**Kick-off: wooden remote-control air turret kit**

Our customer is an educational toy brand that sells online. It wants a wooden kit that children from 8 up build at home: a small turret that turns, tilts and fires a soft projectile by air, commanded from a hand-held remote. Plan for 10,000 kits a year.

**Use**
- Turn through at least 270° and tilt from 35° down to 40° up, at about 30° a second.
- Fire one soft projectile of up to 1 g, with less than 0.1 J. No air pressure above 1 bar anywhere.
- A child may push on the muzzle with 10 N while loading. The drives must survive that, and normal loading must not spoil the aim.
- The remote must work without being pointed at the turret.
- Indoor use, dry. EN 71-1 and EN 62115 apply.

**Power**
- The turret runs on the brand's own rechargeable 14500 cells, sold apart: 3.7 V, 0.8 Ah, 14.3 x 52.3 mm, each with its own protection and USB-C charging. The supply is 7.4 V, at about 4 W while firing, for one hour of play.

**Size**
- Base within 170 x 130 mm; no taller than 200 mm at any aim.
- Remote within 120 x 65 x 40 mm.
- Under 450 g in all, with cells.

**Delivery and building**
- It travels unbuilt in a carton of 260 x 200 x 50 mm inside. Crushed corners and missing or wrongly connected parts cause most returns.
- A screwdriver and scissors must be enough. No soldering by the customer.

**Money**
- Retail is about €70, so the packed kit must leave us under €22 without cells. Tooling has to pay back in the first year.

**Who makes it**
- We are a wooden-toy firm with routers, saws, lasers, printing and packing. Our usual suppliers cover die casting, plastics and rubber moulding, sheet metal, turned parts, textiles, foam and board assembly.

---

**What the brief asks of the structure**

The working loads are small, and the child's hand sets the strength. A 10 N push along a barrel 39 mm above the tilt axis gives 10 x 0.039 = 0.39 N m. With the barrel level, the same push acts 84.5 mm above the deck and tries to tip the turret with 0.85 N m. The turret and barrel weigh about 160 g (estimate), or 1.6 N.

**Decisions**

1. **Flat plywood, laser-cut.** The kit has 27 panels in 21 shapes. Dies for 21 shapes would not pay back in a year. A router would need a cutter of 1.5 mm at most for the screw slits. The laser needs no tools and cuts square slots. One sheet thickness, 2.5 mm, serves everything: it just contains a 2.3 mm screw driven into its edge. Most joints are a pair of tabs with a screw between them, in a slit 1.5 wide and 5 deep. Slots are 0.2 mm larger than tabs.

2. **A small pump and a plug, without a tank or valve.** A tank would need a valve and would store pressure. A bought diaphragm pump gives 1.5 L/min and stalls at 64 kPa, so it needs no relief valve. It blows through a silicone hose into a bought 5 ml syringe barrel with a 12.4 mm bore. Pressure builds until the projectile lets go.

3. **A ball with a stem.** A plain 22 mm ball on a 12.4 mm bore meets it at 56° to the axis, and would need a friction of 1.5 to stick. So the EVA ball has a 12 mm stem that slides freely and guides it, and a band at its root, 13 mm across and 1.2 long, that grips. The pump can push with 0.064 x 121 = 7.7 N. The band should let go at about 3.3 N, or 27 kPa; this is an estimate to be tested. The same fit along the whole 10 mm stem would grip more than five times as hard, and the pump would stall.

4. **Two identical gearmotors with slip clutches.** A common hobby servo turns 180°, short of the 270° asked. A round 300 gearmotor gives 5 rpm, which is 30° a second, and 0.15 N m; its clutch slips at 0.25 N m.
   - Pan needs about 1.6 N x 0.4 x 0.03 m = 0.02 N m against friction.
   - Tilt needs about 0.01 N m for the platform. Seating a ball adds 3.3 x 0.039 = 0.13 N m, which the clutch holds.
   - A 10 N push slips the clutch and raises the barrel to its upper stop, so the teeth take no more than 0.25 N m.

5. **Stops without switches.** A moulded acetal hub on each shaft has a dog that runs in an arc cut in the fixed panel. The arcs allow 130° right to 180° left, and 40° down to 45° up. At 40° down the ball is still 4.7 mm above the deck. A motor runs while its button is held, and its clutch slips at the stop, so there are no sensors. At 0.39 N m the tilt dog presses with 0.39 / 0.0075 = 52 N on 8 mm² of plywood edge, or 6.5 MPa.

6. **Rings carry the turret.** Hanging the turret on a 5.4 mm plastic shaft would put the tipping moment into a very short bearing. Two plywood rings inside the turret's skirt stand on the deck instead. With the barrel level, 845 N mm over 33 mm gives 26 N at their edge, and the shaft's centre screw holds the turret down.

7. **Pan axis 21 mm right of centre.** The motor's ears span 47 mm. On the centre line they would leave 26.8 mm beside them under the deck, too little for the 42 mm receiver board. Moved right, the motor leaves room for the board on its left, with the battery box behind both. With the barrel pointing right, the centre of mass is less than 20 mm off centre, well inside the wall at 52.7 mm. The base walls are 25 high because the motor hangs 23.3 mm down.

8. **A loop of leads, not a slip ring.** The turn is limited, so four leads lie slack in the 5 mm gap under the turret's floor, between hub and rings. Keyholes pass their plugs, and a cable tie at each end takes the pull.

9. **The tilting platform.** It is 116 mm long on two cheeks. The left one sits on the motor's shaft, the right one on a 2 mm steel pin with soft TPE retainers. The pin carries 5.3 N of the push: 5.3 / (2 x 2.5) = 1.1 MPa on average, and a few times that at the holes' edges as the pin tries to tilt, so bare plywood serves as its bearing. Three arches hold the barrel; the middle one is a tight fit, and its screws draw the barrel down into the outer two.

10. **Wiring that resists mistakes.** The two cells sit in a closed box with a screwed lid, with a 1.75 A resettable fuse as the link between them. The battery, pump and gearmotor plugs are of three sizes, so the turret's battery can't go into a motor socket. The rocker switch cuts the supply to every drive.

11. **A radio remote.** Infrared would need pointing. The board lies on an inner shelf, with eight switches under moulded ABS caps: four aim, two fire and two are spare. Two AAA cells sit behind the screwed back; a coin cell would be easier to swallow.

**How the pieces are made**
- Panels: laser-cut 2.5 mm plywood, left bare.
- Shaft hub, button cap and retainer: injection moulds with draft. One cap mould serves red and yellow.
- Ball: EVA foamed in a shut mould that parts at the equator, so no flash lies on the stem.
- Boards: FR4, delivered soldered and programmed.
- Bought: gearmotors and pump with leads and plugs fitted, syringe barrel, hose, pin, switches, battery box with its fuse, holder, spacers, foam tape, cable ties, plugs and screws.
- The rocker comes snapped into its wall and wired to the battery box, because the box can't pass through the rocker's opening.

**How the child builds it**
1. Screw the pan motor, receiver and battery box under the deck. Add side walls, then ends.
2. Build the turret: tilt motor on its wall, then floor with hub and disc, rear wall, pump on its foam tape, front and other wall.
3. Lay the rings and the loop of leads on the deck, press the turret on the shaft, drive the centre screw and tie the leads.
4. Fit the drive cheek with its hub, then pin the idle cheek.
5. Fit arches and barrel to the platform, and screw it to the cheeks. Thread the hose and push it on.
6. Plug in, load the cells and close the lid.
7. Build the remote from its shelf outwards.

For charging, an adult opens the lid from below. The base has no floor, so the receiver and its plugs stay in reach for repair.

**Check against the brief**
- Turn 310°, tilt 40° down to 45° up: met.
- 30° a second: reached at the motor's rated 5 rpm, but the voltage of that rating isn't given. The speed on 7.4 V, less the diode's drop, is to be measured.
- Up to 1 g: met; about 6.6 cm³ of foam at 0.1 g/cm³ is 0.7 g.
- Under 0.1 J: to be tested. Full pump pressure along the stem gives at most 0.064 x 121 x 10 = 77 mJ.
- Under 1 bar: met, 0.64 bar at stall.
- 10 N push: the clutch protects the gears. Without the remote the toy weighs only about 3 N, so a hand must hold its base while loading. To be tested: whether the middle arch holds the barrel, whose flange does not rest on an arch, whether the pan gearbox holds its shaft against a pull of up to 30 N, with the barrel down, and whether the stops bear a push across the barrel, which has a longer lever: 10 x 0.084 = 0.84 N m, or 14 MPa on the plywood edge. If that crushes it, the dog must grow.
- Aim while loading: to be tested. Above 0.25 / 0.039 = 6.4 N the barrel rises, and a very tight ball could need that.
- Remote without pointing: to be tested for range.
- 7.4 V, about 4 W: met; pump and electronics take 0.53 A, or 3.9 W. Both aim motors at their limit add 1.5 W.
- One hour: met; 0.8 Ah / 0.53 A = 1.5 h of steady firing, and 0.8 Ah / 0.73 A = 1.1 h with everything running.
- Base: met, about 154 x 114 mm over screw heads and rocker.
- Height: met, 177 mm at 45° up.
- Remote: met, 104 x 57 x 36 mm with buttons and screw heads.
- Mass: 375 g by estimate, to be weighed.
- Carton: every piece fits (largest panel 150 x 112, thickest unit about 33 mm); the packing, which must guard the corners and show up missing parts, is still to be designed and tried.
- Screwdriver and scissors, no soldering: met.
- EN 71-1 and EN 62115: to be tested, including the pull on the caps, which are only pressed on.
- Cost: not costed. The packed kit against €22, and the moulds' payback over 10,000 kits, must be worked out before release. Tool-free panels, one gearmotor type, few small moulds and bought air parts serve it.

**Weak spots still open**
- Sheet thickness matters. The shaft's end float suits three sheets of 7.4 to 8.2 mm together. Sheet under 2.47 mm puts the turret's weight on the shaft; over about 2.7 mm the rings are clamped. The sheet's supplier must agree to these limits, or the hub's collar must change.
- The pan and tilt plugs can be swapped. That only exchanges the buttons, but a family may take it for a fault and return the kit. The two leads need marks, or plugs of different sizes.
- Nothing is sealed, and the pin will wear its plywood holes. How soon is to be tested; if play spoils the aim, they need a bush.

design.py (build123d, millimetres) builds the pieces and their assembly, and ends with product, the parts list, where each made piece names the folder of its shop programs. Its other words: bodies: what moves as one, the first standing still; joins: how the copies of a body hold; joints: a tree, each at 0 in the pose drawn; holds_by: the pair that keeps a setting, or hand, or load; flexible: thin and springy; stops: copies that meet at the end of a range; cables: drawn only; order: each copy with the way it comes from, and how far; show: about six seconds of the product at work; comes_out: pulls right out; tube: a soft hose that may be pinched shut; slings: cloth or cord fast to two bodies; in_place: wound, tied or threaded where it sits; yearly: how many are made in a year; spec: the ratings, loads, sizes and flows of such a product; drives: what moves each axis; tools: tool points with their payload. Part 1 of 2:

FILE: design.py
"""Plywood air turret with radio remote: a panning box, a tilting platform and a syringe barrel fed by a diaphragm pump."""
import math
from collections import namedtuple

from build123d import *


# ---- Pose: +y is the muzzle end, -x the rocker's side
PAN, TILT = 3, 22
PAN_RANGE = (-130, 180)  # from stop to stop, short of where the leads would be taut
TILT_RANGE = (-40, 45)  # from stop to stop: the ball clears the deck at any pan, and the hose the rear wall with a bend of R15
REMOTE_AT, REMOTE_TURN = (117.5, -44), -83

# ---- Plywood and its joints
PLY, PLAY, RUNNING = 2.5, 0.2, 0.3
TAB = 10
SLIT_W, SLIT_DEEP = 1.5, 5
PILOT, CLEAR = 1.8, 2.5
HOSE_HOLE = 6.8
PLUG_HOLE, LEAD_SLOT, LEAD_SLOT_L, LEAD_SLOT_BACK = 8, 3.6, 7, 1.5

# ---- Screws
SCREW_D, SCREW_PITCH, SCREW_LEAD = 2.3, 0.9, 0.4  # blunt ends, so that the thread bites through the whole panel
THROUGH, LONG, SHORT, STUB = 9, 7, 5, 4
HEAD_D, HEAD_H = 5, 1.7

# ---- Base
BASE_W, BASE_L, BASE_WALL_H = 112, 150, 25
DECK_TOP = BASE_WALL_H + PLY
DECK_R, BASE_END_R = 4, 2.5
SIDE_X, DECK_JOINT_Y = 51.5, 48.5
BASE_TAB, BASE_TAB_OFF = 3.6, 4.4
PAN_X = 21
DECK_WIRE_R, DECK_WIRE_TURN = 25, 202  # about the pan axis
HOLDER_HOLES_X, HOLDER_Y, HOLDER_HOLES_PITCH = -15, -41, 15
HOLDER_X = HOLDER_HOLES_X + 1.5 * HOLDER_HOLES_PITCH
ROCKER_CUT, ROCKER_BEZEL = (13.7, 8.7), (15, 10.5, 1.5)  # KCD11 panel opening
ROCKER_PIVOT, ROCKER_THROW = 0.5, 32

# ---- Gearmotor, round type 300
GEARBOX_D, GEARBOX_H, SHAFT_OFF = 32, 12.5, 7.5
EAR_PITCH, EAR_D, EAR_T = 40, 7, 1.5
BOSS_D, BOSS_H = 8, 2
CAN_D, CAN_H = 24.4, 10
TAG_ANGLES, TAG_R, TAG_Z = (15, 35), 13.5, -21.3
SHAFT_D, SHAFT_FLATS, SHOULDER, END_FLOAT = 5.4, 3.7, 3, 0.4
SEAT = 3 * PLY  # from the gearbox's face to the driven panel
SHAFT_L = SEAT + PLY - 0.5  # ends below the hub disc, so that its screw clamps
AIM_SPEED = 30  # degrees a second
HUB_D, HUB_SCREW = 18, 5.3

# ---- Shaft hub, between the fixed and the driven panel
SHAFT_HUB_D, SHAFT_HUB_H, SHAFT_HUB_WALL, SHAFT_HUB_BOSS = 20, SEAT - SHOULDER, 1.5, 4.4
HUB_GRIP, HUB_DRAFT = 0.04, 1
COLLAR_D, COLLAR_H = BOSS_D - 2 * RUNNING, 0.3  # sets the shaft low in its end float, so that thick plywood doesn't clamp the thrust rings
DOG_R, DOG_ANGLE, DOG_L, DOG_RIB = (5.5, 9.5), 20, 2.5, 3.2
PEG_D, PEG_L, PEG_R = 2.4, 2, 6.5

# ---- Turret
TURRET_W, TURRET_L = 70, 78
TURRET_FOOT, TURRET_RIM, TURRET_STEP = DECK_TOP + 0.8, 60, 70.5
STEP_L, CROWN_R = 50, 17
INSIDE_W = TURRET_W - 2 * PLY
CROSS_Y, CROSS_Z = 34.5, (TURRET_FOOT + TURRET_RIM) / 2
CROSS_TAB, CROSS_TAB_OFF = 7, 6.5
FLOOR_Z, FLOOR_TAB_Y = BASE_WALL_H + SEAT + PLY / 2, 14.25
RELIEF_FROM, RELIEF_TO, RELIEF_H = 19, 28, 1  # notches in the lower edges
TAIL_NOTCH = (22, 6.5)
FLOOR_WIRE_R, FLOOR_WIRE_TURN = 13.5, 223
FLOOR_L = 2 * CROSS_Y - PLY - 2 * PLAY
RING_BORE, RING_CORNER = 55, 27
TILT_Z = 73
PIN_D, PIN_L, PIN_X = 2, 18, 27
RETAINER_D, RETAINER_HUB, RETAINER_L, RETAINER_FLANGE, RETAINER_BORE = 6.5, 4.8, 4.5, 1.5, 1.8

# ---- Pump, type 370
PUMP_D, PUMP_BODY, PUMP_SEAL, PUMP_HEAD = 27, 21, 0.6, 27
NOZZLE_SPACER = (8, 4.3, 2)  # keeps the pump's inlets off the rear wall
PUMP_AT = (18, PLY / 2 - CROSS_Y + NOZZLE_SPACER[2] + PUMP_HEAD, 49.5)  # the face between motor and head
PUMP_CAN_D, PUMP_CAN_L, PUMP_TAG = 24.4, 31, 9
NOZZLE_D, NOZZLE_L, AIR_BORE = 4.2, 9.5, 2
PUMP_SCREW_R, PUMP_SCREW_TURN, PUMP_SCREW_SEAT = 11.5, 40, 2.5
CUP_D, CUP_R, CUP_H, SEAL_SQUEEZE = 8, 6, 8, 0.2
HEAD_PAD, MOTOR_PAD = (10, 18, 1.5), (10, 26, 3.2)

# ---- Platform, about the tilt axis
CHEEK_H, CHEEK_W, CHEEK_R, CHEEK_SCREW = 22, 40, 10.5, 8.7
PLATFORM_TOP = CHEEK_H + PLY
DRIVE_X = -(INSIDE_W / 2 + SEAT + PLY / 2)
IDLE_X = TURRET_W / 2 + 2 * RUNNING + PLY / 2
PLATFORM_EDGE = [(11.5, -36, 3), (11.5, -26.5, 4), (51.5, -26.5, 5), (51.5, -2, 20), (45, 19.5, 3),
                 (37, 19.5, 3), (37, 40, 4), (18.5, 40, 7), (18.5, 80, 8)]
HOSE_HOLE_Y = -30
ARCH_W, ARCH_H, ARCH_R, ARCH_SCREW, ARCH_TAB = 29, 28, 10, 7.5, 8
ARCH_Y = [45.7 + 12.2 * k for k in range(3)]
BARREL_H, MOUTH_Y = 14.5, 84
BARREL_Z = PLATFORM_TOP + BARREL_H
BARREL_D, BARREL_BORE, BARREL_L, FLANGE = 14, 12.4, 72, (30, 19, 1.5)
BARREL_GRIP, CLAMP_GAP = 0.06, 0.6  # the gap is under the middle arch, for its screws to take up
LUER_D, LUER_L = 4, 8.5  # 6% Luer slip tip, ISO 80369-7
BALL_D = 22
BALL_STEM_D, BALL_STEM_L, BALL_LEAD = 12, 10, 1.5  # slides free in the syringe's bore
BALL_BAND_D, BALL_BAND_L = 13, 1.2  # at the stem's root, 0.6 tight in that bore
BALL_OUT = math.sqrt(BALL_D ** 2 - BALL_BAND_D ** 2) / 2
HOSE_D, HOSE_BORE, HOSE_BEND = 5.5, 3, 24
HOSE_LOOP = [(-7, -44, 62.5), (-22.5, -67, 41), (-28, -90, 24), (-12, -103, 14.5), (12, -95, 22), (21, -70, 41)]

# ---- Remote, from the middle of its face: x along, y into it, z up
REMOTE_L, REMOTE_H, REMOTE_D, REMOTE_R = 104, 57, 31, 5
REMOTE_WALL_L, REMOTE_WALL_Z, REMOTE_TAB_X = 103, 23.75, 36
REMOTE_END_X, SHELF_Y, SHELF_TAB_X, SHELF_TAB = 47, 10.5, 30.3, 8
REMOTE_INSIDE_H, REMOTE_INSIDE_D = 2 * REMOTE_WALL_Z - PLY, REMOTE_D - 2 * PLY
CLUSTER_X, CLUSTER_Z, BUTTON_OFF, BUTTON_HOLE = 26.25, 1.5, 9.5, 16.5
RED_AT = [(s * CLUSTER_X, CLUSTER_Z + k * BUTTON_OFF) for s in (-1, 1) for k in (1, -1)]
YELLOW_AT = [(s * CLUSTER_X + k * BUTTON_OFF, CLUSTER_Z) for s in (-1, 1) for k in (-1, 1)]
WINDOW_AT, WINDOW = (-1.5, -12.8), (18.5, 12.5, 4)
SLIDE_AT, SLIDE_TRAVEL = (-2.5, -12), 2
CAP_D, CAP_H, CAP_FLANGE_D, CAP_FLANGE, CAP_WALL, CAP_BOSS = 11.5, 5.8, 13, 1, 1.2, 4.8
CAP_SEAT, CAP_DRAFT, CAP_GRIP, RIB_D = 0.7, 1, 0.2, 0.6
STEM, STEM_R, STEM_SEAT, STEM_TOP, KEY_TRAVEL = 2.4, 0.4, 5.5, 7.3, 0.25  # square stem of a 6 x 6 tactile switch

# ---- Cells and their holders
LITHIUM, AAA = (14.3, 52.3), (10.3, 44.3)  # diameter and length of a protected 14500 and of an AAA (IEC LR03)
CELL_PITCH, AAA_PITCH, BAY_PLAY = 15.8, 11.5, 0.3  # the bays take the largest cells of IEC 60086
HOLDER_FLOOR, HOLDER_WALL, HOLDER_SPRING, EYELET_D = 1.5, 1.3, 3, 2
CRADLE, HOLDER_LIP = 3.6, 0.3  # the cradle keeps the cells off the screw heads
BOX_ROOM, BOX_POST, BOX_R, LID_GAP = 4, 5, 2, 0.6  # a room at each end of the battery box covers its eyelets
EYELET_OUT, FUSE = 0.3, (20, 0.8, 4.5)

# ---- Plugs of two pins, to JST's catalogue: a series for each kind of lead, so that the battery's fits no motor socket
Series = namedtuple("Series", "pitch length width height mated pin_row")  # the socket's sizes, its height with the plug, and its pins off its middle
XH = Series(2.5, 7.4, 5.75, 7, 9.8, 0.525)  # 3 A: the battery box
PH = Series(2, 5.9, 4.5, 6, 8, 0.55)  # 2 A: the pump, and the remote's cells
ZH = Series(1.5, 4.5, 3.5, 4.5, 5.6, 0.45)  # 1 A: the two gearmotors
SOCKET_WALL, SOCKET_FLOOR, PLUG_GRIP = 0.5, 1.2, 0.04

# ---- Boards
BOARD_T, BOARD_R = 1.6, 1.5
RECEIVER_AT, RECEIVER_HOLES = (-35.5, 21.5), (22, 30)
RECEIVER_SIZE, RECEIVER_MID = (42, 48), (7, -6)
RECEIVER_SOCKETS = [(XH, 0, 14, 0), (ZH, 24, 13, 90), (ZH, 24, 4.5, 90), (PH, 24, -4, 90)]  # battery, pan, tilt, pump
SPACER_H = 3
BOARD_SPACER = (5, 2.7, SPACER_H)
TRANSMITTER_SIZE, TRANSMITTER_HOLES = (86, 36), (79, 29)
TRANSMITTER_SOCKET = (35, -7.5)
WIRE_D, WIRE_PITCH, WIRE_BEND = 1.2, 1.4, 5.5
GEARMOTOR_WIRE_D = 1.1  # AWG 28, within what a ZH contact crimps
TIE_BORE, TIE_BAND, TIE_HEAD = 3.3, (1, 2.5), (4.5, 4.5, 4)
LOOP_TURN, LOOP_BEND = 120, 4.3  # where the leads double back under the turret, and their bend into each panel

UP = (Align.CENTER, Align.CENTER, Align.MIN)
DOWN = (Align.CENTER, Align.CENTER, Align.MAX)


# ---------------------------------------------------------------- sketch features of the panels
def both(x, y):
    """A place and its mirror images in both axes."""
    return sorted({(sx * x, sy * y) for sx in (-1, 1) for sy in (-1, 1)})


def symmetric(half, mode=Mode.ADD):
    """An outline from its right half, (x, y, corner radius) from the bottom up."""
    corners = half + [(-x, y, r) for x, y, r in reversed(half)]
    Polygon(*[c[:2] for c in corners], align=None, mode=mode)
    round_corners(corners)


def round_corners(corners):
    for x, y, r in corners:
        if r:
            fillet(vertices().sort_by_distance((x, y, 0))[0], r)


def tabs(places, length, turn=0):
    with Locations(*places):
        Rectangle(length, PLY, rotation=turn)


def slots(places, length, turn=0):
    with Locations(*places):
        Rectangle(length + PLAY, PLY + PLAY, rotation=turn, mode=Mode.SUBTRACT)


def slits(places, turn=0):
    """The pilot of a screw that enters a panel's edge."""
    with Locations(*places):
        Rectangle(SLIT_W, 2 * SLIT_DEEP, rotation=turn, mode=Mode.SUBTRACT)


def holes(places, d):
    with Locations(*places):
        Circle(d / 2, mode=Mode.SUBTRACT)


def flatted(play, tight):
    """The section of the gearmotor's shaft, with play on its round and tight on its flats."""
    with BuildSketch() as section:
        Circle((SHAFT_D + play) / 2)
        Rectangle(SHAFT_FLATS - tight, 2 * SHAFT_D, mode=Mode.INTERSECT)
    return section.sketch


def hub_seat(dog_way):
    """In a driven panel: the shaft's end, the pilots of the hub's screws, and the peg that lets the hub on one way only"""
    add(flatted(PLAY, 0), mode=Mode.SUBTRACT)
    holes(HUB_SCREWS, PILOT)
    holes([(0, dog_way * PEG_R)], CLEAR)


def sector(start, end, inner, outer):
    with BuildSketch() as ring:
        with BuildLine():
            arcs = [CenterArc((0, 0), r, start, end - start) for r in (inner, outer)]
            for t in (0, 1):
                Line(arcs[0] @ t, arcs[1] @ t)
        make_face()
    return ring.sketch


def stop_window(dog_way, limits):
    """In a fixed panel: the hole of the gearbox's boss, and the arc whose ends stop the hub's dog"""
    start, end = 90 * dog_way + limits[0] - DOG_ANGLE / 2, 90 * dog_way + limits[1] + DOG_ANGLE / 2
    with BuildSketch() as window:
        add(sector(start, end, BOSS_D / 4, SHAFT_HUB_D / 2))
        Circle((BOSS_D + PLAY) / 2)
        fillet(window.vertices().sort_by_distance((0, 0, 0))[-2:], 0.4)
    return window.sketch


def keyhole(r, turn):
    """The plugs pass through its eye; the leads leave by the far end of its slot, and the tie on them can't follow"""
    with Locations(Rot(0, 0, turn) * Pos(r, 0)):
        with Locations((0, (LEAD_SLOT_L - LEAD_SLOT_BACK) / 2)):
            SlotCenterToCenter(LEAD_SLOT_L + LEAD_SLOT_BACK, LEAD_SLOT, rotation=90, mode=Mode.SUBTRACT)
        holes([(0, LEAD_SLOT_L)], PLUG_HOLE)


def pair(places, off, along):
    """The two tabs beside each screw."""
    return [(x + s * off * (along == "x"), y + s * off * (along == "y")) for x, y in places for s in (-1, 1)]


# ---------------------------------------------------------------- base
DECK_JOINTS = both(SIDE_X, DECK_JOINT_Y)
RECEIVER_SCREWS = both(RECEIVER_HOLES[0] / 2, RECEIVER_HOLES[1] / 2)
EARS = [(s * EAR_PITCH / 2, -SHAFT_OFF) for s in (-1, 1)]
HUB_SCREWS = both(HUB_SCREW, 0)


def make_deck():
    window = stop_window(1, PAN_RANGE)
    with BuildPart() as deck:
        with BuildSketch():
            RectangleRounded(BASE_W, BASE_L, DECK_R)
            slots(pair(DECK_JOINTS, BASE_TAB_OFF, "y"), BASE_TAB, 90)
            holes(DECK_JOINTS, CLEAR)
            with Locations((PAN_X, 0)):
                add(window, mode=Mode.SUBTRACT)
                holes([(-x, -y) for x, y in EARS], PILOT)
                keyhole(DECK_WIRE_R, DECK_WIRE_TURN)
            holes([(RECEIVER_AT[0] + x, RECEIVER_AT[1] + y) for x, y in RECEIVER_SCREWS], PILOT)
            holes([(HOLDER_HOLES_X + k * HOLDER_HOLES_PITCH, HOLDER_Y) for k in range(4)], PILOT)
        extrude(amount=PLY / 2, both=True)
    return deck.part


def base_side_sketch():
    half = BASE_L / 2 - PLY
    with BuildSketch() as side:
        Rectangle(2 * half, BASE_WALL_H)
        tabs(pair(both(half + PLY / 2, 0), BASE_TAB_OFF, "y"), BASE_TAB, 90)
        tabs(pair([(s * DECK_JOINT_Y, DECK_TOP / 2) for s in (-1, 1)], BASE_TAB_OFF, "x"), BASE_TAB)
        slits(both(half, 0), 90)
        slits([(s * DECK_JOINT_Y, BASE_WALL_H / 2) for s in (-1, 1)])
    return side.sketch


def make_base_side():
    with BuildPart() as side:
        extrude(base_side_sketch(), amount=PLY / 2, both=True)
    return side.part


def make_switch_side():
    with BuildPart() as side:
        extrude(base_side_sketch(), amount=PLY / 2, both=True)
        Box(*ROCKER_CUT, PLY, mode=Mode.SUBTRACT)
    return side.part


def make_base_end():
    with BuildPart() as end:
        with BuildSketch():
            RectangleRounded(BASE_W, BASE_WALL_H, BASE_END_R)
            slots(pair(both(SIDE_X, 0), BASE_TAB_OFF, "y"), BASE_TAB, 90)
            holes(both(SIDE_X, 0), CLEAR)
        extrude(amount=PLY / 2, both=True)
    return end.part


# ---------------------------------------------------------------- turret
CROSS_JOINTS = [(s * CROSS_Y, CROSS_Z) for s in (-1, 1)]


def make_turret_floor():
    with BuildPart() as floor:
        with BuildSketch():
            Rectangle(INSIDE_W, FLOOR_L)
            tabs(both((INSIDE_W + PLY) / 2, FLOOR_TAB_Y), TAB, 90)
            slits(both(INSIDE_W / 2, 0), 90)
            hub_seat(1)
            keyhole(FLOOR_WIRE_R, FLOOR_WIRE_TURN)
        extrude(amount=PLY / 2, both=True)
    return floor.part


def make_thrust_ring():
    """Two lie shut in by the turret's walls; they carry it on the deck, and fence the leads in"""
    with BuildPart() as ring:
        with BuildSketch():
            RectangleRounded(INSIDE_W - 2 * PLAY, FLOOR_L, RING_CORNER)
            Circle(RING_BORE / 2, mode=Mode.SUBTRACT)
        extrude(amount=PLY / 2, both=True)
    return ring.part


def turret_wall_sketch():
    crown_z = TILT_Z - SHAFT_OFF
    crown_foot = math.sqrt(CROWN_R ** 2 - (TURRET_STEP - crown_z) ** 2)
    with BuildSketch() as wall:
        symmetric([(TURRET_L / 2, TURRET_FOOT, 3.5), (TURRET_L / 2, TURRET_RIM, 3), (STEP_L / 2, TURRET_RIM, 2), (STEP_L / 2, TURRET_STEP, 2.5)])
        with Locations((0, crown_z)):
            Circle(CROWN_R)
        round_corners([(s * crown_foot, TURRET_STEP, 2) for s in (-1, 1)])
        with Locations(*[(s * (RELIEF_FROM + RELIEF_TO) / 2, TURRET_FOOT) for s in (-1, 1)]):
            RectangleRounded(RELIEF_TO - RELIEF_FROM, 2 * RELIEF_H, 0.5, mode=Mode.SUBTRACT)
        slots(pair(CROSS_JOINTS, CROSS_TAB_OFF, "y"), CROSS_TAB, 90)
        slots(pair([(0, FLOOR_Z)], FLOOR_TAB_Y, "x"), TAB)
        holes([*CROSS_JOINTS, (0, FLOOR_Z)], CLEAR)
    return wall.sketch


def make_motor_wall():
    blank, window = turret_wall_sketch(), stop_window(-1, TILT_RANGE)
    with BuildPart() as wall:
        with BuildSketch():
            add(blank)
            with Locations((0, TILT_Z)):
                add(window, mode=Mode.SUBTRACT)
                holes(EARS, PILOT)
        extrude(amount=PLY / 2, both=True)
    return wall.part


def make_pivot_wall():
    with BuildPart() as wall:
        extrude(turret_wall_sketch(), amount=PLY / 2, both=True)
        with Locations((0, TILT_Z)):
            Hole((PIN_D + 0.1) / 2)
    return wall.part


def cross_wall_sketch():
    relief = TURRET_FOOT + RELIEF_H
    with BuildSketch() as wall:
        symmetric([(RELIEF_FROM, TURRET_FOOT, 0), (RELIEF_FROM, relief, 0), (INSIDE_W / 2, relief, 0), (INSIDE_W / 2, TURRET_RIM, 0)])
        tabs(pair([(s * (INSIDE_W + PLY) / 2, CROSS_Z) for s in (-1, 1)], CROSS_TAB_OFF, "y"), CROSS_TAB, 90)
        slits([(s * INSIDE_W / 2, CROSS_Z) for s in (-1, 1)], 90)
    return wall.sketch


def make_turret_front():
    with BuildPart() as wall:
        extrude(cross_wall_sketch(), amount=PLY / 2, both=True)
    return wall.part


def make_turret_rear():
    width, depth = TAIL_NOTCH
    blank = cross_wall_sketch()
    with BuildPart() as wall:
        with BuildSketch():
            add(blank)
            with Locations((0, TURRET_RIM)):
                RectangleRounded(width, 2 * depth, 3, mode=Mode.SUBTRACT)
            round_corners([(s * width / 2, TURRET_RIM, 2) for s in (-1, 1)])
            holes([(PUMP_AT[0], PUMP_AT[2])], HOSE_HOLE)
        extrude(amount=PLY / 2, both=True)
    return wall.part


def make_hub_disc():
    with BuildPart() as disc:
        with BuildSketch():
            Circle(HUB_D / 2)
            holes([(0, 0), *HUB_SCREWS], CLEAR)
        extrude(amount=PLY / 2, both=True)
    return disc.part


def make_shaft_hub():
    """Sits with its collar on the shaft's shoulder and takes the torque from its flats to the driven panel; its dog meets the stops"""
    dog = sector(-90 - DOG_ANGLE / 2, -90 + DOG_ANGLE / 2, *DOG_R)
    with BuildPart() as hub:
        with BuildSketch(Plane.XZ):
            lean = math.tan(math.radians(HUB_DRAFT))
            out, boss, roof = SHAFT_HUB_D / 2, SHAFT_D / 2 + SHAFT_HUB_WALL, SHAFT_HUB_H - SHAFT_HUB_WALL
            room = out - SHAFT_HUB_WALL
            Polygon((0, 0), (boss, 0), (boss + lean * roof, roof), (room - lean * roof, roof), (room, 0), (out, 0),
                    (out - lean * SHAFT_HUB_H, SHAFT_HUB_H), (0, SHAFT_HUB_H), align=None)
            round_corners([(boss, roof, 0.5), (room, roof, 0.5)])
        revolve(axis=Axis.Z)
        Cylinder(COLLAR_D / 2, COLLAR_H, align=DOWN)
        with Locations(*HUB_SCREWS):
            Cone(SHAFT_HUB_BOSS / 2, SHAFT_HUB_BOSS / 2 + lean * roof, roof, align=UP)
        for plane, width, through in ((Plane.YZ, SHAFT_HUB_WALL, True), (Plane.XZ, DOG_RIB, False)):
            with BuildSketch(plane):
                symmetric([(width / 2, 0, 0), (width / 2 + lean * roof, roof, 0)])
            extrude(amount=room + 0.5, both=through)
        extrude(flatted(HUB_GRIP, HUB_GRIP), amount=SHAFT_HUB_H, both=True, mode=Mode.SUBTRACT)
        chamfer(hub.faces().sort_by(Axis.Z)[0].inner_wires().sort_by_distance((0, 0, 0))[0].edges(), 0.3)
        with Locations(*HUB_SCREWS):
            Hole(PILOT / 2)
        extrude(dog, amount=DOG_L, dir=(0, 0, -1))
        with Locations((0, -PEG_R, SHAFT_HUB_H)):
            Cylinder(PEG_D / 2, PEG_L, align=UP)
        chamfer(hub.faces().sort_by(Axis.Z)[-1].edges(), 0.3)
    return hub.part


def make_retainer():
    with BuildPart() as retainer:
        with BuildSketch(Plane.XZ):
            bore, flange, hub = RETAINER_BORE / 2, RETAINER_D / 2, RETAINER_HUB / 2
            Polygon((bore + 0.3, 0), (flange, 0), (flange - 0.05, RETAINER_FLANGE), (hub, RETAINER_FLANGE),
                    (hub - 0.15, RETAINER_L), (bore, RETAINER_L), (bore, 0.3), align=None)
            round_corners([(hub - 0.15, RETAINER_L, 0.5), (flange - 0.05, RETAINER_FLANGE, 0.3), (hub, RETAINER_FLANGE, 0.3)])
        revolve(axis=Axis.Z)
    return retainer.part


# ---------------------------------------------------------------- platform
def cheek_sketch():
    neck = 5
    with BuildSketch() as cheek:
        Polygon((-CHEEK_R + 1, neck - 2.5), (CHEEK_R - 1, neck - 2.5), (CHEEK_W / 2, 12), (CHEEK_W / 2, CHEEK_H),
                (-CHEEK_W / 2, CHEEK_H), (-CHEEK_W / 2, 12), align=None)
        Circle(CHEEK_R)
        round_corners([(s * x, y, r) for s in (-1, 1) for x, y, r in ((CHEEK_W / 2, 12, 4), (CHEEK_R, neck - 2, 4))])
        tabs([(0, CHEEK_H + PLY / 2)], TAB)
        slits([(s * CHEEK_SCREW, CHEEK_H) for s in (-1, 1)])
    return cheek.sketch


def make_drive_cheek():
    blank = cheek_sketch()
    with BuildPart() as cheek:
        with BuildSketch():
            add(blank)
            hub_seat(-1)
        extrude(amount=PLY / 2, both=True)
    return cheek.part


def make_idle_cheek():
    with BuildPart() as cheek:
        extrude(cheek_sketch(), amount=PLY / 2, both=True)
        Hole((PIN_D + RUNNING) / 2)
    return cheek.part


CHEEK_SCREWS = pair([(DRIVE_X, 0), (IDLE_X, 0)], CHEEK_SCREW, "y")
ARCH_SCREWS = pair([(0, y) for y in ARCH_Y], ARCH_SCREW, "x")


def make_platform():
    with BuildPart() as platform:
        with BuildSketch():
            symmetric(PLATFORM_EDGE)
            slots([(DRIVE_X, 0), (IDLE_X, 0)], TAB, 90)
            slots([(0, y) for y in ARCH_Y], ARCH_TAB)
            holes(CHEEK_SCREWS + ARCH_SCREWS, CLEAR)
            holes([(0, HOSE_HOLE_Y)], HOSE_HOLE)
        extrude(amount=PLY / 2, both=True)
    return platform.part


def arch_sketch(foot, hole):
    """foot: its height over the platform; the hole's bottom is the barrel's."""
    with BuildSketch() as arch:
        symmetric([(ARCH_W / 2, foot, 0), (ARCH_W / 2, ARCH_H, ARCH_R)])
        tabs([(0, foot - PLY / 2)], ARCH_TAB)
        slits([(x, foot) for x, _ in both(ARCH_SCREW, 0)])
        holes([(0, BARREL_H + max(hole - BARREL_D, 0) / 2)], hole)
    return arch.sketch


def make_arch():
    with BuildPart() as arch:
        extrude(arch_sketch(0, BARREL_D + RUNNING), amount=PLY / 2, both=True)
    return arch.part


def make_clamp_arch():
    """The middle one is a push fit on the barrel, and its screws draw the barrel down into the outer two."""
    with BuildPart() as arch:
        extrude(arch_sketch(CLAMP_GAP, BARREL_D - BARREL_GRIP), amount=PLY / 2, both=True)
    return arch.part


def make_ball():
    """Closed-cell EVA foam of about 1 MPa; the band on its stem is the plug that lets the pressure build, and the stem guides it out."""
    with BuildPart() as ball:
        Cylinder(BALL_STEM_D / 2, BALL_OUT + BALL_STEM_L, align=DOWN)
        fillet(ball.edges().filter_by(GeomType.CIRCLE).sort_by(Axis.Z)[0], BALL_LEAD)
        Cylinder(BALL_BAND_D / 2, BALL_OUT + BALL_BAND_L, align=DOWN)
        with Locations((0, 0, -BALL_OUT - BALL_BAND_L)):
            Cone(BALL_STEM_D / 2, BALL_BAND_D / 2, BALL_LEAD, align=DOWN)  # the band's lead-in
        Sphere(BALL_D / 2)
    return ball.part


# ---------------------------------------------------------------- remote
TRANSMITTER_SCREWS = both(TRANSMITTER_HOLES[0] / 2, TRANSMITTER_HOLES[1] / 2)
AAA_SCREWS = both(0, AAA_PITCH / 2)
TIP_HOLES = [(x, y - CLUSTER_Z) for x, y in AAA_SCREWS]  # in the transmitter, over the ends of the holder's screws


def remote_plate_sketch():
    with BuildSketch() as plate:
        RectangleRounded(REMOTE_L, REMOTE_H, REMOTE_R)
        slots(both(REMOTE_TAB_X, REMOTE_WALL_Z), TAB)
        holes(both(0, REMOTE_WALL_Z), CLEAR)
    return plate.sketch


def make_remote_face():
    blank = remote_plate_sketch()
    with BuildPart() as face:
        with BuildSketch():
            add(blank)
            holes(RED_AT + YELLOW_AT, BUTTON_HOLE)
            holes([(s * CLUSTER_X, CLUSTER_Z) for s in (-1, 1)], BUTTON_OFF)
            with Locations(WINDOW_AT):
                RectangleRounded(*WINDOW, mode=Mode.SUBTRACT)
        extrude(amount=PLY / 2, both=True)
    return face.part


def make_remote_back():
    with BuildPart() as back:
        extrude(remote_plate_sketch(), amount=PLY / 2, both=True)
    return back.part


def make_remote_long_wall():
    with BuildPart() as wall:
        with BuildSketch():
            Rectangle(REMOTE_WALL_L, REMOTE_INSIDE_D)
            tabs(both(REMOTE_TAB_X, (REMOTE_D - PLY) / 2), TAB)
            slits(both(0, REMOTE_INSIDE_D / 2))
            slots(both(REMOTE_END_X, 0), TAB, 90)
            slots(pair([(0, SHELF_Y - REMOTE_D / 2)], SHELF_TAB_X, "x"), SHELF_TAB)
        extrude(amount=PLY / 2, both=True)
    return wall.part


def make_remote_end_wall():
    with BuildPart() as wall:
        with BuildSketch():
            Rectangle(REMOTE_INSIDE_D - PLAY, REMOTE_INSIDE_H - PLAY)
            with Locations(*both(0, REMOTE_WALL_Z - PLAY)):
                Rectangle(TAB, PLY + 2 * PLAY)
        extrude(amount=PLY / 2, both=True)
    return wall.part


def make_remote_shelf():
    with BuildPart() as shelf:
        with BuildSketch():
            Rectangle(2 * REMOTE_END_X - PLY - 1, REMOTE_INSIDE_H)
            tabs(both(SHELF_TAB_X, REMOTE_WALL_Z), SHELF_TAB)
            holes([(x, y + CLUSTER_Z) for x, y in TRANSMITTER_SCREWS] + AAA_SCREWS, PILOT)
            with Locations(SLIDE_AT):
                RectangleRounded(12, 4, 1, mode=Mode.SUBTRACT)  # room for the slide switch's legs
            with Locations((TRANSMITTER_SOCKET[0], TRANSMITTER_SOCKET[1] + CLUSTER_Z)):
                RectangleRounded(8, 7, 1, mode=Mode.SUBTRACT)  # the battery socket looks through
        extrude(amount=PLY / 2, both=True)
    return shelf.part


def make_button_cap():
    with BuildPart() as cap:
        with BuildSketch(Plane.XZ):
            lean = math.tan(math.radians(CAP_DRAFT))
            out, room, boss, roof = CAP_D / 2, CAP_D / 2 - CAP_WALL, CAP_BOSS / 2, CAP_H - CAP_WALL
            top = out - lean * (CAP_H - CAP_FLANGE)
            Polygon((room, 0), (CAP_FLANGE_D / 2, 0), (CAP_FLANGE_D / 2 - lean * CAP_FLANGE, CAP_FLANGE), (out, CAP_FLANGE), (top, CAP_H), (0, CAP_H),
                    (0, CAP_SEAT), (boss, CAP_SEAT), (boss + lean * (roof - CAP_SEAT), roof), (room - lean * roof, roof), align=None)
            round_corners([(top, CAP_H, 0.6), (out, CAP_FLANGE, 0.3), (room - lean * roof, roof, 0.4), (boss, roof, 0.4)])
        revolve(axis=Axis.Z)
        with BuildSketch(Plane.XY.offset(CAP_SEAT)):
            RectangleRounded(STEM + 0.1, STEM + 0.1, STEM_R)  # for the switch's square stem
        extrude(amount=roof - CAP_SEAT, mode=Mode.SUBTRACT)
        fillet(cap.faces().filter_by(Plane.XY).sort_by_distance((0, 0, roof))[0].edges(), 0.3)
        chamfer(cap.faces().filter_by(Plane.XY).sort_by_distance((0, 0, CAP_SEAT))[0].inner_wires()[0].edges(), 0.3)
        with Locations((0, 0, CAP_SEAT + RIB_D)):
            with PolarLocations((STEM - CAP_GRIP + RIB_D) / 2, 4):
                Cylinder(RIB_D / 2, roof - CAP_SEAT, align=(Align.CENTER, Align.CENTER, Align.MIN))  # crush ribs
                Sphere(RIB_D / 2)
    return cap.part


# ---------------------------------------------------------------- boards
def make_receiver():
    with BuildPart() as board:
        with BuildSketch():
            with Locations(RECEIVER_MID):
                RectangleRounded(*RECEIVER_SIZE, BOARD_R)
            holes(RECEIVER_SCREWS, CLEAR)
        extrude(amount=BOARD_T)
    return board.part


def make_transmitter():
    with BuildPart() as board:
        with BuildSketch():
            RectangleRounded(*TRANSMITTER_SIZE, BOARD_R)
            holes(TRANSMITTER_SCREWS + TIP_HOLES, CLEAR)
            holes(pair([(SLIDE_AT[0], SLIDE_AT[1] - CLUSTER_Z)], 4.1, "x"), 1.5)  # the slide switch's legs
        extrude(amount=BOARD_T)
    return board.part


# ---------------------------------------------------------------- bought parts
def make_screw(length):
    """Washer-head tapping screw with a cross recess."""
    with BuildPart() as screw:
        with BuildSketch(Plane.XZ):
            Polygon((0, -length), (SCREW_D / 2 - SCREW_LEAD, -length), (SCREW_D / 2, SCREW_LEAD - length), (SCREW_D / 2, 0), (HEAD_D / 2, 0), (HEAD_D / 2, 0.45),
                    (1.9, 0.5), (1.8, HEAD_H), (0, HEAD_H), align=None)
            round_corners([(1.8, HEAD_H, 0.9)])
        revolve(axis=Axis.Z)
        for plane in (Plane.XZ, Plane.YZ):
            with BuildSketch(plane):
                Polygon((-1.2, HEAD_H), (-0.4, 0.4), (0.4, 0.4), (1.2, HEAD_H), align=None)
            extrude(amount=0.25, both=True, mode=Mode.SUBTRACT)
    return screw.part


def make_holder_screw():
    with BuildPart() as screw:
        with BuildSketch(Plane.XZ):
            Polygon((0, -STUB), (SCREW_D / 2 - SCREW_LEAD, -STUB), (SCREW_D / 2, SCREW_LEAD - STUB), (SCREW_D / 2, -SCREW_D / 2), (SCREW_D, 0), (0, 0), align=None)
        revolve(axis=Axis.Z)
        for turn in (0, 90):
            Box(2.2, 0.5, 2, rotation=(0, 0, turn), mode=Mode.SUBTRACT)
    return screw.part


def make_spacer(d, bore, length):
    with BuildPart() as spacer:
        Cylinder(d / 2, length, align=UP)
        Hole(bore / 2)
    return spacer.part


def make_pin():
    with BuildPart() as pin:
        Cylinder(PIN_D / 2, PIN_L, align=UP)
        chamfer(pin.edges().filter_by(GeomType.CIRCLE), 0.2)
    return pin.part


def make_gearbox():
    """The gearmotor's case; its mounting face is z = 0 and its shaft the z axis."""
    with BuildPart() as case:
        with Locations((0, -SHAFT_OFF)):
            Cylinder(GEARBOX_D / 2, GEARBOX_H, align=DOWN)
        fillet(case.edges().filter_by(GeomType.CIRCLE).sort_by(Axis.Z)[0], 1)
        with BuildSketch():
            with Locations((0, -SHAFT_OFF)):
                SlotCenterToCenter(EAR_PITCH, EAR_D)
            holes(EARS, CLEAR)
        extrude(amount=-EAR_T)
        Cylinder(BOSS_D / 2, BOSS_H, align=UP)
        with Locations((0, 0, BOSS_H)):
            Cylinder(SHAFT_D / 2 + 0.03, BOSS_H + 10 + END_FLOAT, align=DOWN, mode=Mode.SUBTRACT)
        with Locations((0, 0, END_FLOAT - 1.5)):
            Cylinder(7.2, 5 + 2 * END_FLOAT, align=DOWN, mode=Mode.SUBTRACT)  # room of the output gear
    return case.part


def make_gearmotor_can():
    with BuildPart() as can:
        with Locations((0, -SHAFT_OFF, -GEARBOX_H)):
            Cylinder(CAN_D / 2, CAN_H, align=DOWN)
        fillet(can.edges().filter_by(GeomType.CIRCLE).sort_by(Axis.Z)[0], 0.6)
        with Locations((0, -SHAFT_OFF, -GEARBOX_H - CAN_H)):
            Cylinder(3, 0.8, align=DOWN)
        with Locations(*[Pos(0, -SHAFT_OFF, TAG_Z) * Rot(0, 0, a) * Pos(TAG_R - 1, 0) for a in TAG_ANGLES]):
            Box(2, 1.6, 0.6)
    return can.part


def make_output_shaft():
    with BuildPart() as shaft:
        with Locations((0, 0, -10)):
            Cylinder(SHAFT_D / 2, 10 + SHAFT_L, align=UP)
        chamfer(shaft.edges().filter_by(GeomType.CIRCLE).sort_by(Axis.Z)[-1], 0.4)
        with Locations((0, 0, -1.5)):
            Cylinder(7, 5, align=DOWN)  # the output gear and its slip clutch, without teeth
        with Locations(*[(s * (SHAFT_FLATS + SHAFT_D) / 2, 0, SHOULDER) for s in (-1, 1)]):
            Box(SHAFT_D, 2 * SHAFT_D, SHAFT_L, align=UP, mode=Mode.SUBTRACT)
        with Locations((0, 0, SHAFT_L)):
            Hole(PILOT / 2, THROUGH - PLY + 0.5)
    return shaft.part


def make_pump_motor():
    """The pump's axis is z; the motor lies below z = 0 and the head above."""
    with BuildPart() as can:
        Cylinder(PUMP_CAN_D / 2, PUMP_CAN_L, align=DOWN)
        fillet(can.edges().filter_by(GeomType.CIRCLE), 0.8)
        with Locations((0, 0, -PUMP_CAN_L)):
            Cylinder(3.2, 1.2, align=DOWN)
            with Locations(*both(PUMP_TAG, 0)):
                Box(0.5, 2, 2, align=DOWN)
        Cylinder(1.03, PUMP_CAN_L - 2, align=DOWN, mode=Mode.SUBTRACT)
    return can.part


def make_pump_crank():
    """Motor shaft, crank and the slanted plate that squeezes the cups in turn, as one piece"""
    with BuildPart() as crank:
        with Locations((0, 0, 2.05 - PUMP_CAN_L)):
            Cylinder(1, PUMP_CAN_L + 2, align=UP)
        with Locations((0, 0, 1.55)):
            Cylinder(3.5, 5, align=UP)
        with Locations(Location((0, 0, 11), (8, 0, 0))):
            Cylinder(1.5, 6, align=DOWN)
            Cylinder(8.5, 1.4)
    return crank.part


def make_pump_housing():
    with BuildPart() as housing:
        Cylinder(PUMP_D / 2, PUMP_BODY, align=UP)
        Hole(1.1)
        with Locations((0, 0, 1.5)):
            Cylinder(10, PUMP_BODY - 5, align=UP, mode=Mode.SUBTRACT)  # crank room
        with Locations((0, 0, PUMP_BODY)):
            with PolarLocations(CUP_R, 3, PUMP_SCREW_TURN + 60):
                Hole(CUP_D / 2 + 0.1, 4)
    return housing.part


def make_pump_diaphragm():
    with BuildPart() as diaphragm:
        with Locations((0, 0, PUMP_BODY + PUMP_SEAL / 2)):
            Cylinder(PUMP_D / 2, PUMP_SEAL + SEAL_SQUEEZE)
        with Locations((0, 0, PUMP_BODY)):
            with PolarLocations(CUP_R, 3, PUMP_SCREW_TURN + 60):
                Cylinder(CUP_D / 2, CUP_H, align=DOWN)
        with Locations((0, 0, PUMP_BODY + PUMP_SEAL)):
            with PolarLocations(CUP_R, 3, PUMP_SCREW_TURN + 60):
                Hole(CUP_D / 2 - 0.7, CUP_H - 0.6)
    return diaphragm.part


def make_pump_cover():
    """Valve plate, cover and nozzle; the flap valves are left out"""
    foot = PUMP_BODY + PUMP_SEAL
    with BuildPart() as cover:
        with Locations((0, 0, foot)):
            Cylinder(PUMP_D / 2, PUMP_HEAD - foot, align=UP)
        fillet(cover.edges().filter_by(GeomType.CIRCLE).sort_by(Axis.Z)[-1], 1)
        with Locations((0, 0, PUMP_HEAD)):
            Cylinder(NOZZLE_D / 2, NOZZLE_L, align=UP)
            with PolarLocations(PUMP_SCREW_R, 3, PUMP_SCREW_TURN):
                Cylinder(2.4, PUMP_SCREW_SEAT, align=DOWN, mode=Mode.SUBTRACT)
        chamfer(cover.edges().filter_by(GeomType.CIRCLE).sort_by(Axis.Z)[-1], 0.5)
        with Locations((0, 0, foot + 2)):
            Cylinder(5, 2, align=UP, mode=Mode.SUBTRACT)  # outlet room
            Cylinder(AIR_BORE / 2, PUMP_HEAD, align=UP, mode=Mode.SUBTRACT)
        with Locations((0, 0, foot)):
            with PolarLocations(4, 3, PUMP_SCREW_TURN + 60):
                Cylinder(0.8, 2, align=UP, mode=Mode.SUBTRACT)  # outlet ports
            with PolarLocations(7.8, 3, PUMP_SCREW_TURN + 60):
                Cylinder(0.6, PUMP_HEAD, align=UP, mode=Mode.SUBTRACT)  # inlet ports
    return cover.part


def make_pump_screw():
    with BuildPart() as head:
        Cylinder(1.7, 1.3, align=UP)
        fillet(head.edges().filter_by(GeomType.CIRCLE).sort_by(Axis.Z)[-1], 0.6)
        with Locations((0, 0, 1.3)):
            Box(2, 0.4, 1.4, mode=Mode.SUBTRACT)
            Box(0.4, 2, 1.4, mode=Mode.SUBTRACT)
    return head.part


def make_pad(size, d):
    """Foam tape, as pressed to the pump's round side"""
    with BuildPart() as tape:
        Box(*size, align=UP)
        with Locations((0, 0, PUMP_AT[2] - FLOOR_Z - PLY / 2)):
            Cylinder(d / 2, 2 * size[1], rotation=(90, 0, 0), mode=Mode.SUBTRACT)
    return tape.part


def make_syringe():
    """The mouth is at z = 0, the tip below."""
    cone = -BARREL_L - 2
    with BuildPart() as syringe:
        with BuildSketch(Plane.XZ):
            Polygon((BARREL_BORE / 2, 0), (BARREL_BORE / 2, 0.6 - BARREL_L), (AIR_BORE / 2, cone + 0.6), (AIR_BORE / 2, cone - LUER_L), (LUER_D / 2, cone - LUER_L),
                    (LUER_D / 2 + 0.03 * LUER_L, cone), (BARREL_D / 2, -BARREL_L), (BARREL_D / 2, 0), align=None)
        revolve(axis=Axis.Z)
        with BuildSketch():
            RectangleRounded(FLANGE[0], FLANGE[1], 7.5)
            Circle(BARREL_BORE / 2, mode=Mode.SUBTRACT)
        extrude(amount=-FLANGE[2])
    return syringe.part


TILTED = Pos(0, 0, TILT_Z) * Rot(TILT, 0, 0)
HOSE_ON = 7.5  # how far it is pushed on at each end
TIP_Y = MOUTH_Y - BARREL_L - 2 - LUER_L
NOZZLE_Y = PUMP_AT[1] - PUMP_HEAD - NOZZLE_L

def make_hose():
    """From the syringe's tip through the platform's tail and the rear wall to the pump, in the turret's frame."""
    drop = BARREL_Z - CHEEK_H - PLY / 2
    angle = math.acos(1 - drop / HOSE_BEND)
    bend_y = HOSE_HOLE_Y + HOSE_BEND * math.sin(angle)
    start, bend, tail = [(TILTED * Pos(0, y, z)).position for y, z in ((TIP_Y + HOSE_ON, BARREL_Z), (bend_y, BARREL_Z), (HOSE_HOLE_Y, BARREL_Z - drop))]
    wall, end = [Vector(PUMP_AT[0], y, PUMP_AT[2]) for y in (NOZZLE_Y - 0.5, NOZZLE_Y + HOSE_ON)]
    with BuildPart() as hose:
        with BuildLine() as path:
            straight = Line(start, bend)
            arc = TangentArc(bend, tail, tangent=straight % 1)
            Spline(tail, *HOSE_LOOP, wall, tangents=[arc % 1, (0, 1, 0)], tangent_scalars=(1, 1))
            Line(wall, end)
        with BuildSketch(Plane(start, z_dir=straight % 0)):
            Circle(HOSE_D / 2)
            Circle(HOSE_BORE / 2, mode=Mode.SUBTRACT)
        sweep(path=path.line)
        with Locations(Plane(start, z_dir=straight % 0).location, Plane(end, z_dir=(0, -1, 0)).location):
            Cylinder(LUER_D / 2, HOSE_ON, align=UP, mode=Mode.SUBTRACT)  # stretched over tip and nozzle
    return hose.part


def make_rocker_body():
    """The panel's face is z = 0."""
    length, width = ROCKER_CUT[0] - PLAY, ROCKER_CUT[1] - PLAY
    with BuildPart() as body:
        Box(*ROCKER_BEZEL, align=UP)
        fillet(body.edges().filter_by(Axis.Z), 0.6)
        Box(length, width, 9.5, align=DOWN)
        with BuildSketch(Plane.XZ):
            for s in (-1, 1):
                Polygon(*[(s * length / 2, -PLY), (s * (length / 2 + 0.5), -PLY), (s * length / 2, -7)][::-s], align=None)  # snap barbs
        extrude(amount=1.5, both=True)
        with Locations((0, 0, -5)):
            Box(11.2, 6.4, 10, align=UP, mode=Mode.SUBTRACT)
        with Locations((0, 0, ROCKER_PIVOT)):
            Cylinder(0.65, 8, rotation=(90, 0, 0), mode=Mode.SUBTRACT)
        with Locations(*[(x, 0, -9.5) for x in (0, 4.5)]):
            Box(0.5, 3, 5, align=DOWN)  # solder tags
    return body.part


def make_rocker():
    with BuildPart() as rocker:
        with BuildSketch(Plane.XZ):
            Circle(5.5)
            Polygon((-6, -2.5), (6, -2.5), (6, 3.4), (0, 2.3), (-6, 3.4), align=None, mode=Mode.INTERSECT)
        extrude(amount=3.1, both=True)
        Cylinder(0.6, 7.8, rotation=(90, 0, 0))
    return rocker.part


def make_tactile_switch():
    with BuildPart() as body:
        Box(6, 6, 3.1, align=UP)
        with Locations(*both(3.5, 2.25)):
            Box(1, 0.7, 0.3, align=UP)
        with Locations((0, 0, 1)):
            Cylinder(2.3, 1.6, align=UP, mode=Mode.SUBTRACT)
            Cylinder(1.8, 3, align=UP, mode=Mode.SUBTRACT)
    return body.part


def make_tactile_plunger():
    with BuildPart() as plunger:
        with Locations((0, 0, 1 + KEY_TRAVEL)):
            Cylinder(2.25, 1.6 - KEY_TRAVEL, align=UP)
            Cylinder(1.75, STEM_SEAT - 1 - KEY_TRAVEL, align=UP)
        with BuildSketch(Plane.XY.offset(STEM_SEAT)):
            RectangleRounded(STEM, STEM, STEM_R)
        extrude(amount=STEM_TOP - STEM_SEAT)
    return plunger.part


def make_slide_switch():
    with BuildPart() as body:
        Box(8.6, 4.3, 4, align=UP)
        with Locations((0, 0, 1.5)):
            Box(4 + SLIDE_TRAVEL, 3.1, 2.1, align=UP, mode=Mode.SUBTRACT)
            Box(2.2 + SLIDE_TRAVEL, 2.2, 3, align=UP, mode=Mode.SUBTRACT)
    return body.part


def make_slide_knob():
    with BuildPart() as knob:
        with Locations((0, 0, 1.55)):
            Box(4, 3, 2, align=UP)
            Box(2, 2, 6, align=UP)
    return knob.part


def make_socket(series):
    length, width = series.length - 2 * SOCKET_WALL, series.width - 2 * SOCKET_WALL
    with BuildPart() as socket:
        Box(series.length, series.width, series.height, align=UP)
        with Locations((0, 0, SOCKET_FLOOR)):
            Box(length, width, series.height, align=UP, mode=Mode.SUBTRACT)
            with Locations((0, (width + SOCKET_WALL) / 2)):
                Box(1.2, 1, series.height, align=UP, mode=Mode.SUBTRACT)  # keyway
    return socket.part


def make_plug(series):
    length, width, depth = series.length - 2 * SOCKET_WALL, series.width - 2 * SOCKET_WALL, series.height - SOCKET_FLOOR
    with BuildPart() as plug:
        with Locations((0, 0, SOCKET_FLOOR)):
            Box(length + PLUG_GRIP, width + PLUG_GRIP, depth, align=UP)
            with Locations((0, width / 2 + 0.15)):
                Box(1, 0.6, depth, align=UP)  # key
        with Locations((0, 0, series.height)):
            Box(series.length - 0.1, series.width, series.mated - series.height, align=UP)
    return plug.part


def make_cable_tie():
    """Drawn tight round the four leads, its tail cut off"""
    with BuildPart() as tie:
        Cylinder(TIE_BORE / 2 + TIE_BAND[0], TIE_BAND[1], align=UP)
        with Locations((0, (TIE_BORE + TIE_HEAD[1]) / 2)):
            Box(*TIE_HEAD, align=UP)
        Hole(TIE_BORE / 2)
    return tie.part


def holder_length(cell):
    return cell[1] + HOLDER_SPRING + 1 + 2 * HOLDER_WALL


def holder_width(cell, pitch):
    return pitch + cell[0] + BAY_PLAY + 2 * HOLDER_WALL


def cut_bays(cell, pitch):
    """Two bays along y; the walls on both sides of each reach past the cell's middle and clip it in."""
    d, length = cell[0], holder_length(cell)
    with Locations(*[(s * pitch / 2, 0, CRADLE + d / 2) for s in (-1, 1)]):
        Cylinder((d + BAY_PLAY) / 2, length - 2 * HOLDER_WALL, rotation=(90, 0, 0), mode=Mode.SUBTRACT)
        Box(d - 2 * HOLDER_LIP, length - 2 * HOLDER_WALL, d, align=UP, mode=Mode.SUBTRACT)
        Cylinder(EYELET_D / 2, length, rotation=(90, 0, 0), mode=Mode.SUBTRACT)
    with Locations(*[(s * pitch / 2, 0, HOLDER_FLOOR) for s in (-1, 1)]):
        Box(5, length - 2 * HOLDER_WALL, d, align=UP, mode=Mode.SUBTRACT)


def cut_screw_seats(places):
    with Locations(*[(x, y, HOLDER_FLOOR) for x, y in places]):
        Cylinder(2.5, BASE_WALL_H, align=UP, mode=Mode.SUBTRACT)
        CounterSinkHole(CLEAR / 2, SCREW_D, counter_sink_angle=90)


def make_remote_holder():
    with BuildPart() as holder:
        Box(holder_width(AAA, AAA_PITCH), holder_length(AAA), CRADLE + AAA[0] - 1, align=UP)
        cut_bays(AAA, AAA_PITCH)
        cut_screw_seats(both(AAA_PITCH / 2, 0))
    return holder.part


BOX_W, BOX_L, BOX_H = holder_width(LITHIUM, CELL_PITCH), holder_length(LITHIUM) + 2 * (BOX_ROOM + HOLDER_WALL), CRADLE + LITHIUM[0] + LID_GAP
BOX_SCREWS = both(0, HOLDER_X - HOLDER_HOLES_X)
LID_SCREWS = [(s * (BOX_W - BOX_POST - 1) / 2, s * (BOX_L - BOX_POST - 1) / 2) for s in (-1, 1)]


def make_battery_box():
    """Shut on all sides by its lid; only the two insulated leads come out"""
    with BuildPart() as box:
        with BuildSketch():
            RectangleRounded(BOX_W, BOX_L, BOX_R)
        extrude(amount=BOX_H)
        cut_bays(LITHIUM, CELL_PITCH)
        cut_screw_seats(BOX_SCREWS)
        with BuildSketch(Plane.XY.offset(HOLDER_FLOOR)):
            with Locations(*both(0, (holder_length(LITHIUM) + BOX_ROOM) / 2)):
                Rectangle(BOX_W - 2 * HOLDER_WALL, BOX_ROOM)
            with Locations(*LID_SCREWS):
                Rectangle(BOX_POST, BOX_POST, mode=Mode.SUBTRACT)
        extrude(amount=BOX_H, mode=Mode.SUBTRACT)
        with Locations(*[(x, y, BOX_H) for x, y in LID_SCREWS]):
            Hole(PILOT / 2, LONG)
        with Locations(*[(s * CELL_PITCH / 2, (BOX_L - HOLDER_WALL) / 2, CRADLE + LITHIUM[0] / 2) for s in (-1, 1)]):
            Cylinder(WIRE_PITCH / 2, 2 * HOLDER_WALL, rotation=(90, 0, 0), mode=Mode.SUBTRACT)
    return box.part


def make_battery_lid():
    with BuildPart() as lid:
        with BuildSketch():
            RectangleRounded(BOX_W, BOX_L, BOX_R)
            holes(LID_SCREWS, CLEAR)
        extrude(amount=HOLDER_WALL)
    return lid.part


def make_strap_fuse():
    """The link between the two cells, so that nothing outside the box lies ahead of a fuse"""
    with BuildPart() as fuse:
        Box(*FUSE, align=(Align.CENTER, Align.MAX, Align.CENTER))
    return fuse.part


def make_holder_spring():
    """The conical coil, 8 long when free, on its eyelet; drawn as a shell"""
    with BuildPart() as spring:
        Cone(3.5, 2.2, HOLDER_SPRING, align=UP)
        Cone(3, 1.7, HOLDER_SPRING, align=UP, mode=Mode.SUBTRACT)
        Cylinder(3.2, 0.4, align=UP)
        Cylinder(EYELET_D / 2, HOLDER_WALL + EYELET_OUT, align=DOWN)
    return spring.part


def make_holder_contact():
    with BuildPart() as contact:
        Cylinder(2.5, 1, align=UP)
        Cylinder(EYELET_D / 2, 1 + HOLDER_WALL + EYELET_OUT, align=UP)
    return contact.part


def make_cell(cell, pip, socket=False):
    d, length = cell
    with BuildPart() as body:
        Cylinder(d / 2, length - 1.2, align=UP)
        chamfer(body.edges().filter_by(GeomType.CIRCLE), 0.4)
        Cylinder(pip / 2, length, align=UP)
        if socket:
            with BuildSketch(Plane.XZ.offset(d / 2)):
                with Locations((0, length - 5)):
                    SlotOverall(8.4, 2.6)  # USB-C, for its own charger
            extrude(amount=-7, mode=Mode.SUBTRACT)
    return body.part


# ---------------------------------------------------------------- frames
def facing(at, way):
    return Plane(at, z_dir=way).location


ALONG, ACROSS = Plane.YZ.location, Plane.XZ.location  # panels that stand fore and aft, and across
TURRET = Pos(PAN_X, 0, 0) * Rot(0, 0, PAN)
PLATFORM = TURRET * TILTED
REMOTE = Pos(*REMOTE_AT, REMOTE_H / 2) * Rot(0, 0, REMOTE_TURN)
PAN_MOTOR = Pos(PAN_X, 0, BASE_WALL_H) * Rot(0, 0, 180)
TILT_MOTOR = TURRET * Plane((-INSIDE_W / 2, 0, TILT_Z), x_dir=(0, -1, 0), z_dir=(-1, 0, 0)).location
SHAFTS = [PAN_MOTOR * Rot(0, 0, PAN), TILT_MOTOR * Rot(0, 0, -TILT)]
DECK_WIRE = Pos(PAN_X, 0, BASE_WALL_H) * Rot(0, 0, DECK_WIRE_TURN) * Pos(DECK_WIRE_R, 0)
FLOOR_WIRE = TURRET * Rot(0, 0, FLOOR_WIRE_TURN) * Pos(FLOOR_WIRE_R, 0, FLOOR_Z + PLY / 2)
PUMP = TURRET * Pos(PUMP_AT) * ACROSS
MUZZLE = PLATFORM * Pos(0, MOUTH_Y, BARREL_Z) * Rot(-90, 0, 0)
ROCKER = Plane((-SIDE_X - PLY / 2, 0, BASE_WALL_H / 2), x_dir=(0, -1, 0), z_dir=(-1, 0, 0)).location
RECEIVER = Pos(*RECEIVER_AT, BASE_WALL_H - SPACER_H) * Rot(180, 0, 0)
SHELF = REMOTE * Pos(0, SHELF_Y, 0) * ACROSS
TRANSMITTER = SHELF * Pos(0, CLUSTER_Z, PLY / 2)
KEYS = [SHELF * Pos(x, z, PLY / 2 + BOARD_T) for x, z in RED_AT + YELLOW_AT]
SLIDE = SHELF * Pos(*SLIDE_AT, PLY / 2 + BOARD_T)
SOCKETS = [*[RECEIVER * Pos(x, y, BOARD_T) * Rot(0, 0, turn) for _, x, y, turn in RECEIVER_SOCKETS], TRANSMITTER * Pos(TRANSMITTER_SOCKET) * Rot(180, 0, 0)]
SOCKET_SERIES = [*[series for series, *_ in RECEIVER_SOCKETS], PH]
HOLDER = Pos(HOLDER_X, HOLDER_Y, BASE_WALL_H) * Rot(0, 180, 0) * Rot(0, 0, -90)
REMOTE_HOLDER = SHELF * Pos(0, 0, -PLY / 2) * Rot(180, 0, 0) * Rot(0, 0, 90)


def bays(holder, cell, pitch):
    """Each bay's frame, from its spring's foot along the cell; the two lie head to tail."""
    return [holder * Rot(0, 0, turn) * Pos(pitch / 2, HOLDER_WALL - holder_length(cell) / 2, CRADLE + cell[0] / 2) * Rot(-90, 0, 0) for turn in (0, 180)]


MAIN_BAYS, REMOTE_BAYS = bays(HOLDER, LITHIUM, CELL_PITCH), bays(REMOTE_HOLDER, AAA, AAA_PITCH)

if __name__ == "__main__":
    long_screw, short_screw, stub_screw, holder_screw = make_screw(LONG), make_screw(SHORT), make_screw(STUB), make_holder_screw()
    base_end, spacer, hub_disc, arch, retainer, cap = make_base_end(), make_spacer(*BOARD_SPACER), make_hub_disc(), make_arch(), make_retainer(), make_button_cap()
    long_wall, end_wall, tie = make_remote_long_wall(), make_remote_end_wall(), make_cable_tie()
    through_screw, shaft_hub, thrust_ring = make_screw(THROUGH), make_shaft_hub(), make_thrust_ring()
    gearbox, can, shaft, pump_screw = make_gearbox(), make_gearmotor_can(), make_output_shaft(), make_pump_screw()
    key, plunger, socket, plug = make_tactile_switch(), make_tactile_plunger(), make_socket(PH), make_plug(PH)
    gearmotor_socket, gearmotor_plug = make_socket(ZH), make_plug(ZH)
    spring, contact, lithium_cell, aaa_cell = make_holder_spring(), make_holder_contact(), make_cell(LITHIUM, 5.1, socket=True), make_cell(AAA, 3.7)
    assembly = Compound(children=[
        Pos(0, 0, DECK_TOP - PLY / 2) * make_deck(),  # Deck-1
        Pos(SIDE_X, 0, BASE_WALL_H / 2) * ALONG * make_base_side(),  # Base side-1
        Pos(-SIDE_X, 0, BASE_WALL_H / 2) * ALONG * make_switch_side(),  # Switch side-1
        *[Pos(0, s * (BASE_L - PLY) / 2, BASE_WALL_H / 2) * ACROSS * base_end for s in (-1, 1)],  # Base end
        *[Pos(x, y, DECK_TOP) * long_screw for x, y in DECK_JOINTS],  # Deck screw
        *[facing((x, y, BASE_WALL_H / 2), (0, y, 0)) * long_screw for y in (-BASE_L / 2, BASE_L / 2) for x in (-SIDE_X, SIDE_X)],  # Base screw
        ROCKER * make_rocker_body(),  # Power switch-1
        ROCKER * Pos(0, 0, ROCKER_PIVOT) * Rot(0, -ROCKER_THROW / 2, 0) * make_rocker(),  # Power rocker-1
        *[motor * gearbox for motor in (PAN_MOTOR, TILT_MOTOR)],  # Gearbox
        *[motor * can for motor in (PAN_MOTOR, TILT_MOTOR)],  # Gearmotor can
        *[place * Pos(0, 0, -COLLAR_H) * shaft for place in SHAFTS],  # Output shaft
        *[PAN_MOTOR * facing((x, y, -EAR_T), (0, 0, -1)) * stub_screw for x, y in EARS],  # Pan motor screw
        *[TILT_MOTOR * facing((x, y, -EAR_T), (0, 0, -1)) * short_screw for x, y in EARS],  # Tilt motor screw
        *[RECEIVER * Pos(x, y, -SPACER_H) * spacer for x, y in RECEIVER_SCREWS],  # Board spacer
        RECEIVER * make_receiver(),  # Receiver-1
        *[RECEIVER * Pos(x, y, BOARD_T) * long_screw for x, y in RECEIVER_SCREWS],  # Receiver screw
        SOCKETS[0] * make_socket(XH),  # Battery socket-1
        SOCKETS[0] * make_plug(XH),  # Battery plug-1
        *[place * gearmotor_socket for place in SOCKETS[1:3]],  # Gearmotor socket
        *[place * gearmotor_plug for place in SOCKETS[1:3]],  # Gearmotor plug
        *[place * socket for place in SOCKETS[3:]],  # Socket
        *[place * plug for place in SOCKETS[3:]],  # Plug
        HOLDER * make_battery_box(),  # Cell holder-1
        *[bay * spring for bay in MAIN_BAYS],  # Holder spring
        *[bay * Pos(0, 0, HOLDER_SPRING + LITHIUM[1]) * contact for bay in MAIN_BAYS],  # Holder contact
        *[bay * Pos(0, 0, HOLDER_SPRING) * lithium_cell for bay in MAIN_BAYS],  # Lithium cell
        HOLDER * Pos(0, -holder_length(LITHIUM) / 2 - EYELET_OUT, CRADLE + LITHIUM[0] / 2) * make_strap_fuse(),  # Strap fuse-1
        HOLDER * Pos(0, 0, BOX_H) * make_battery_lid(),  # Battery lid-1
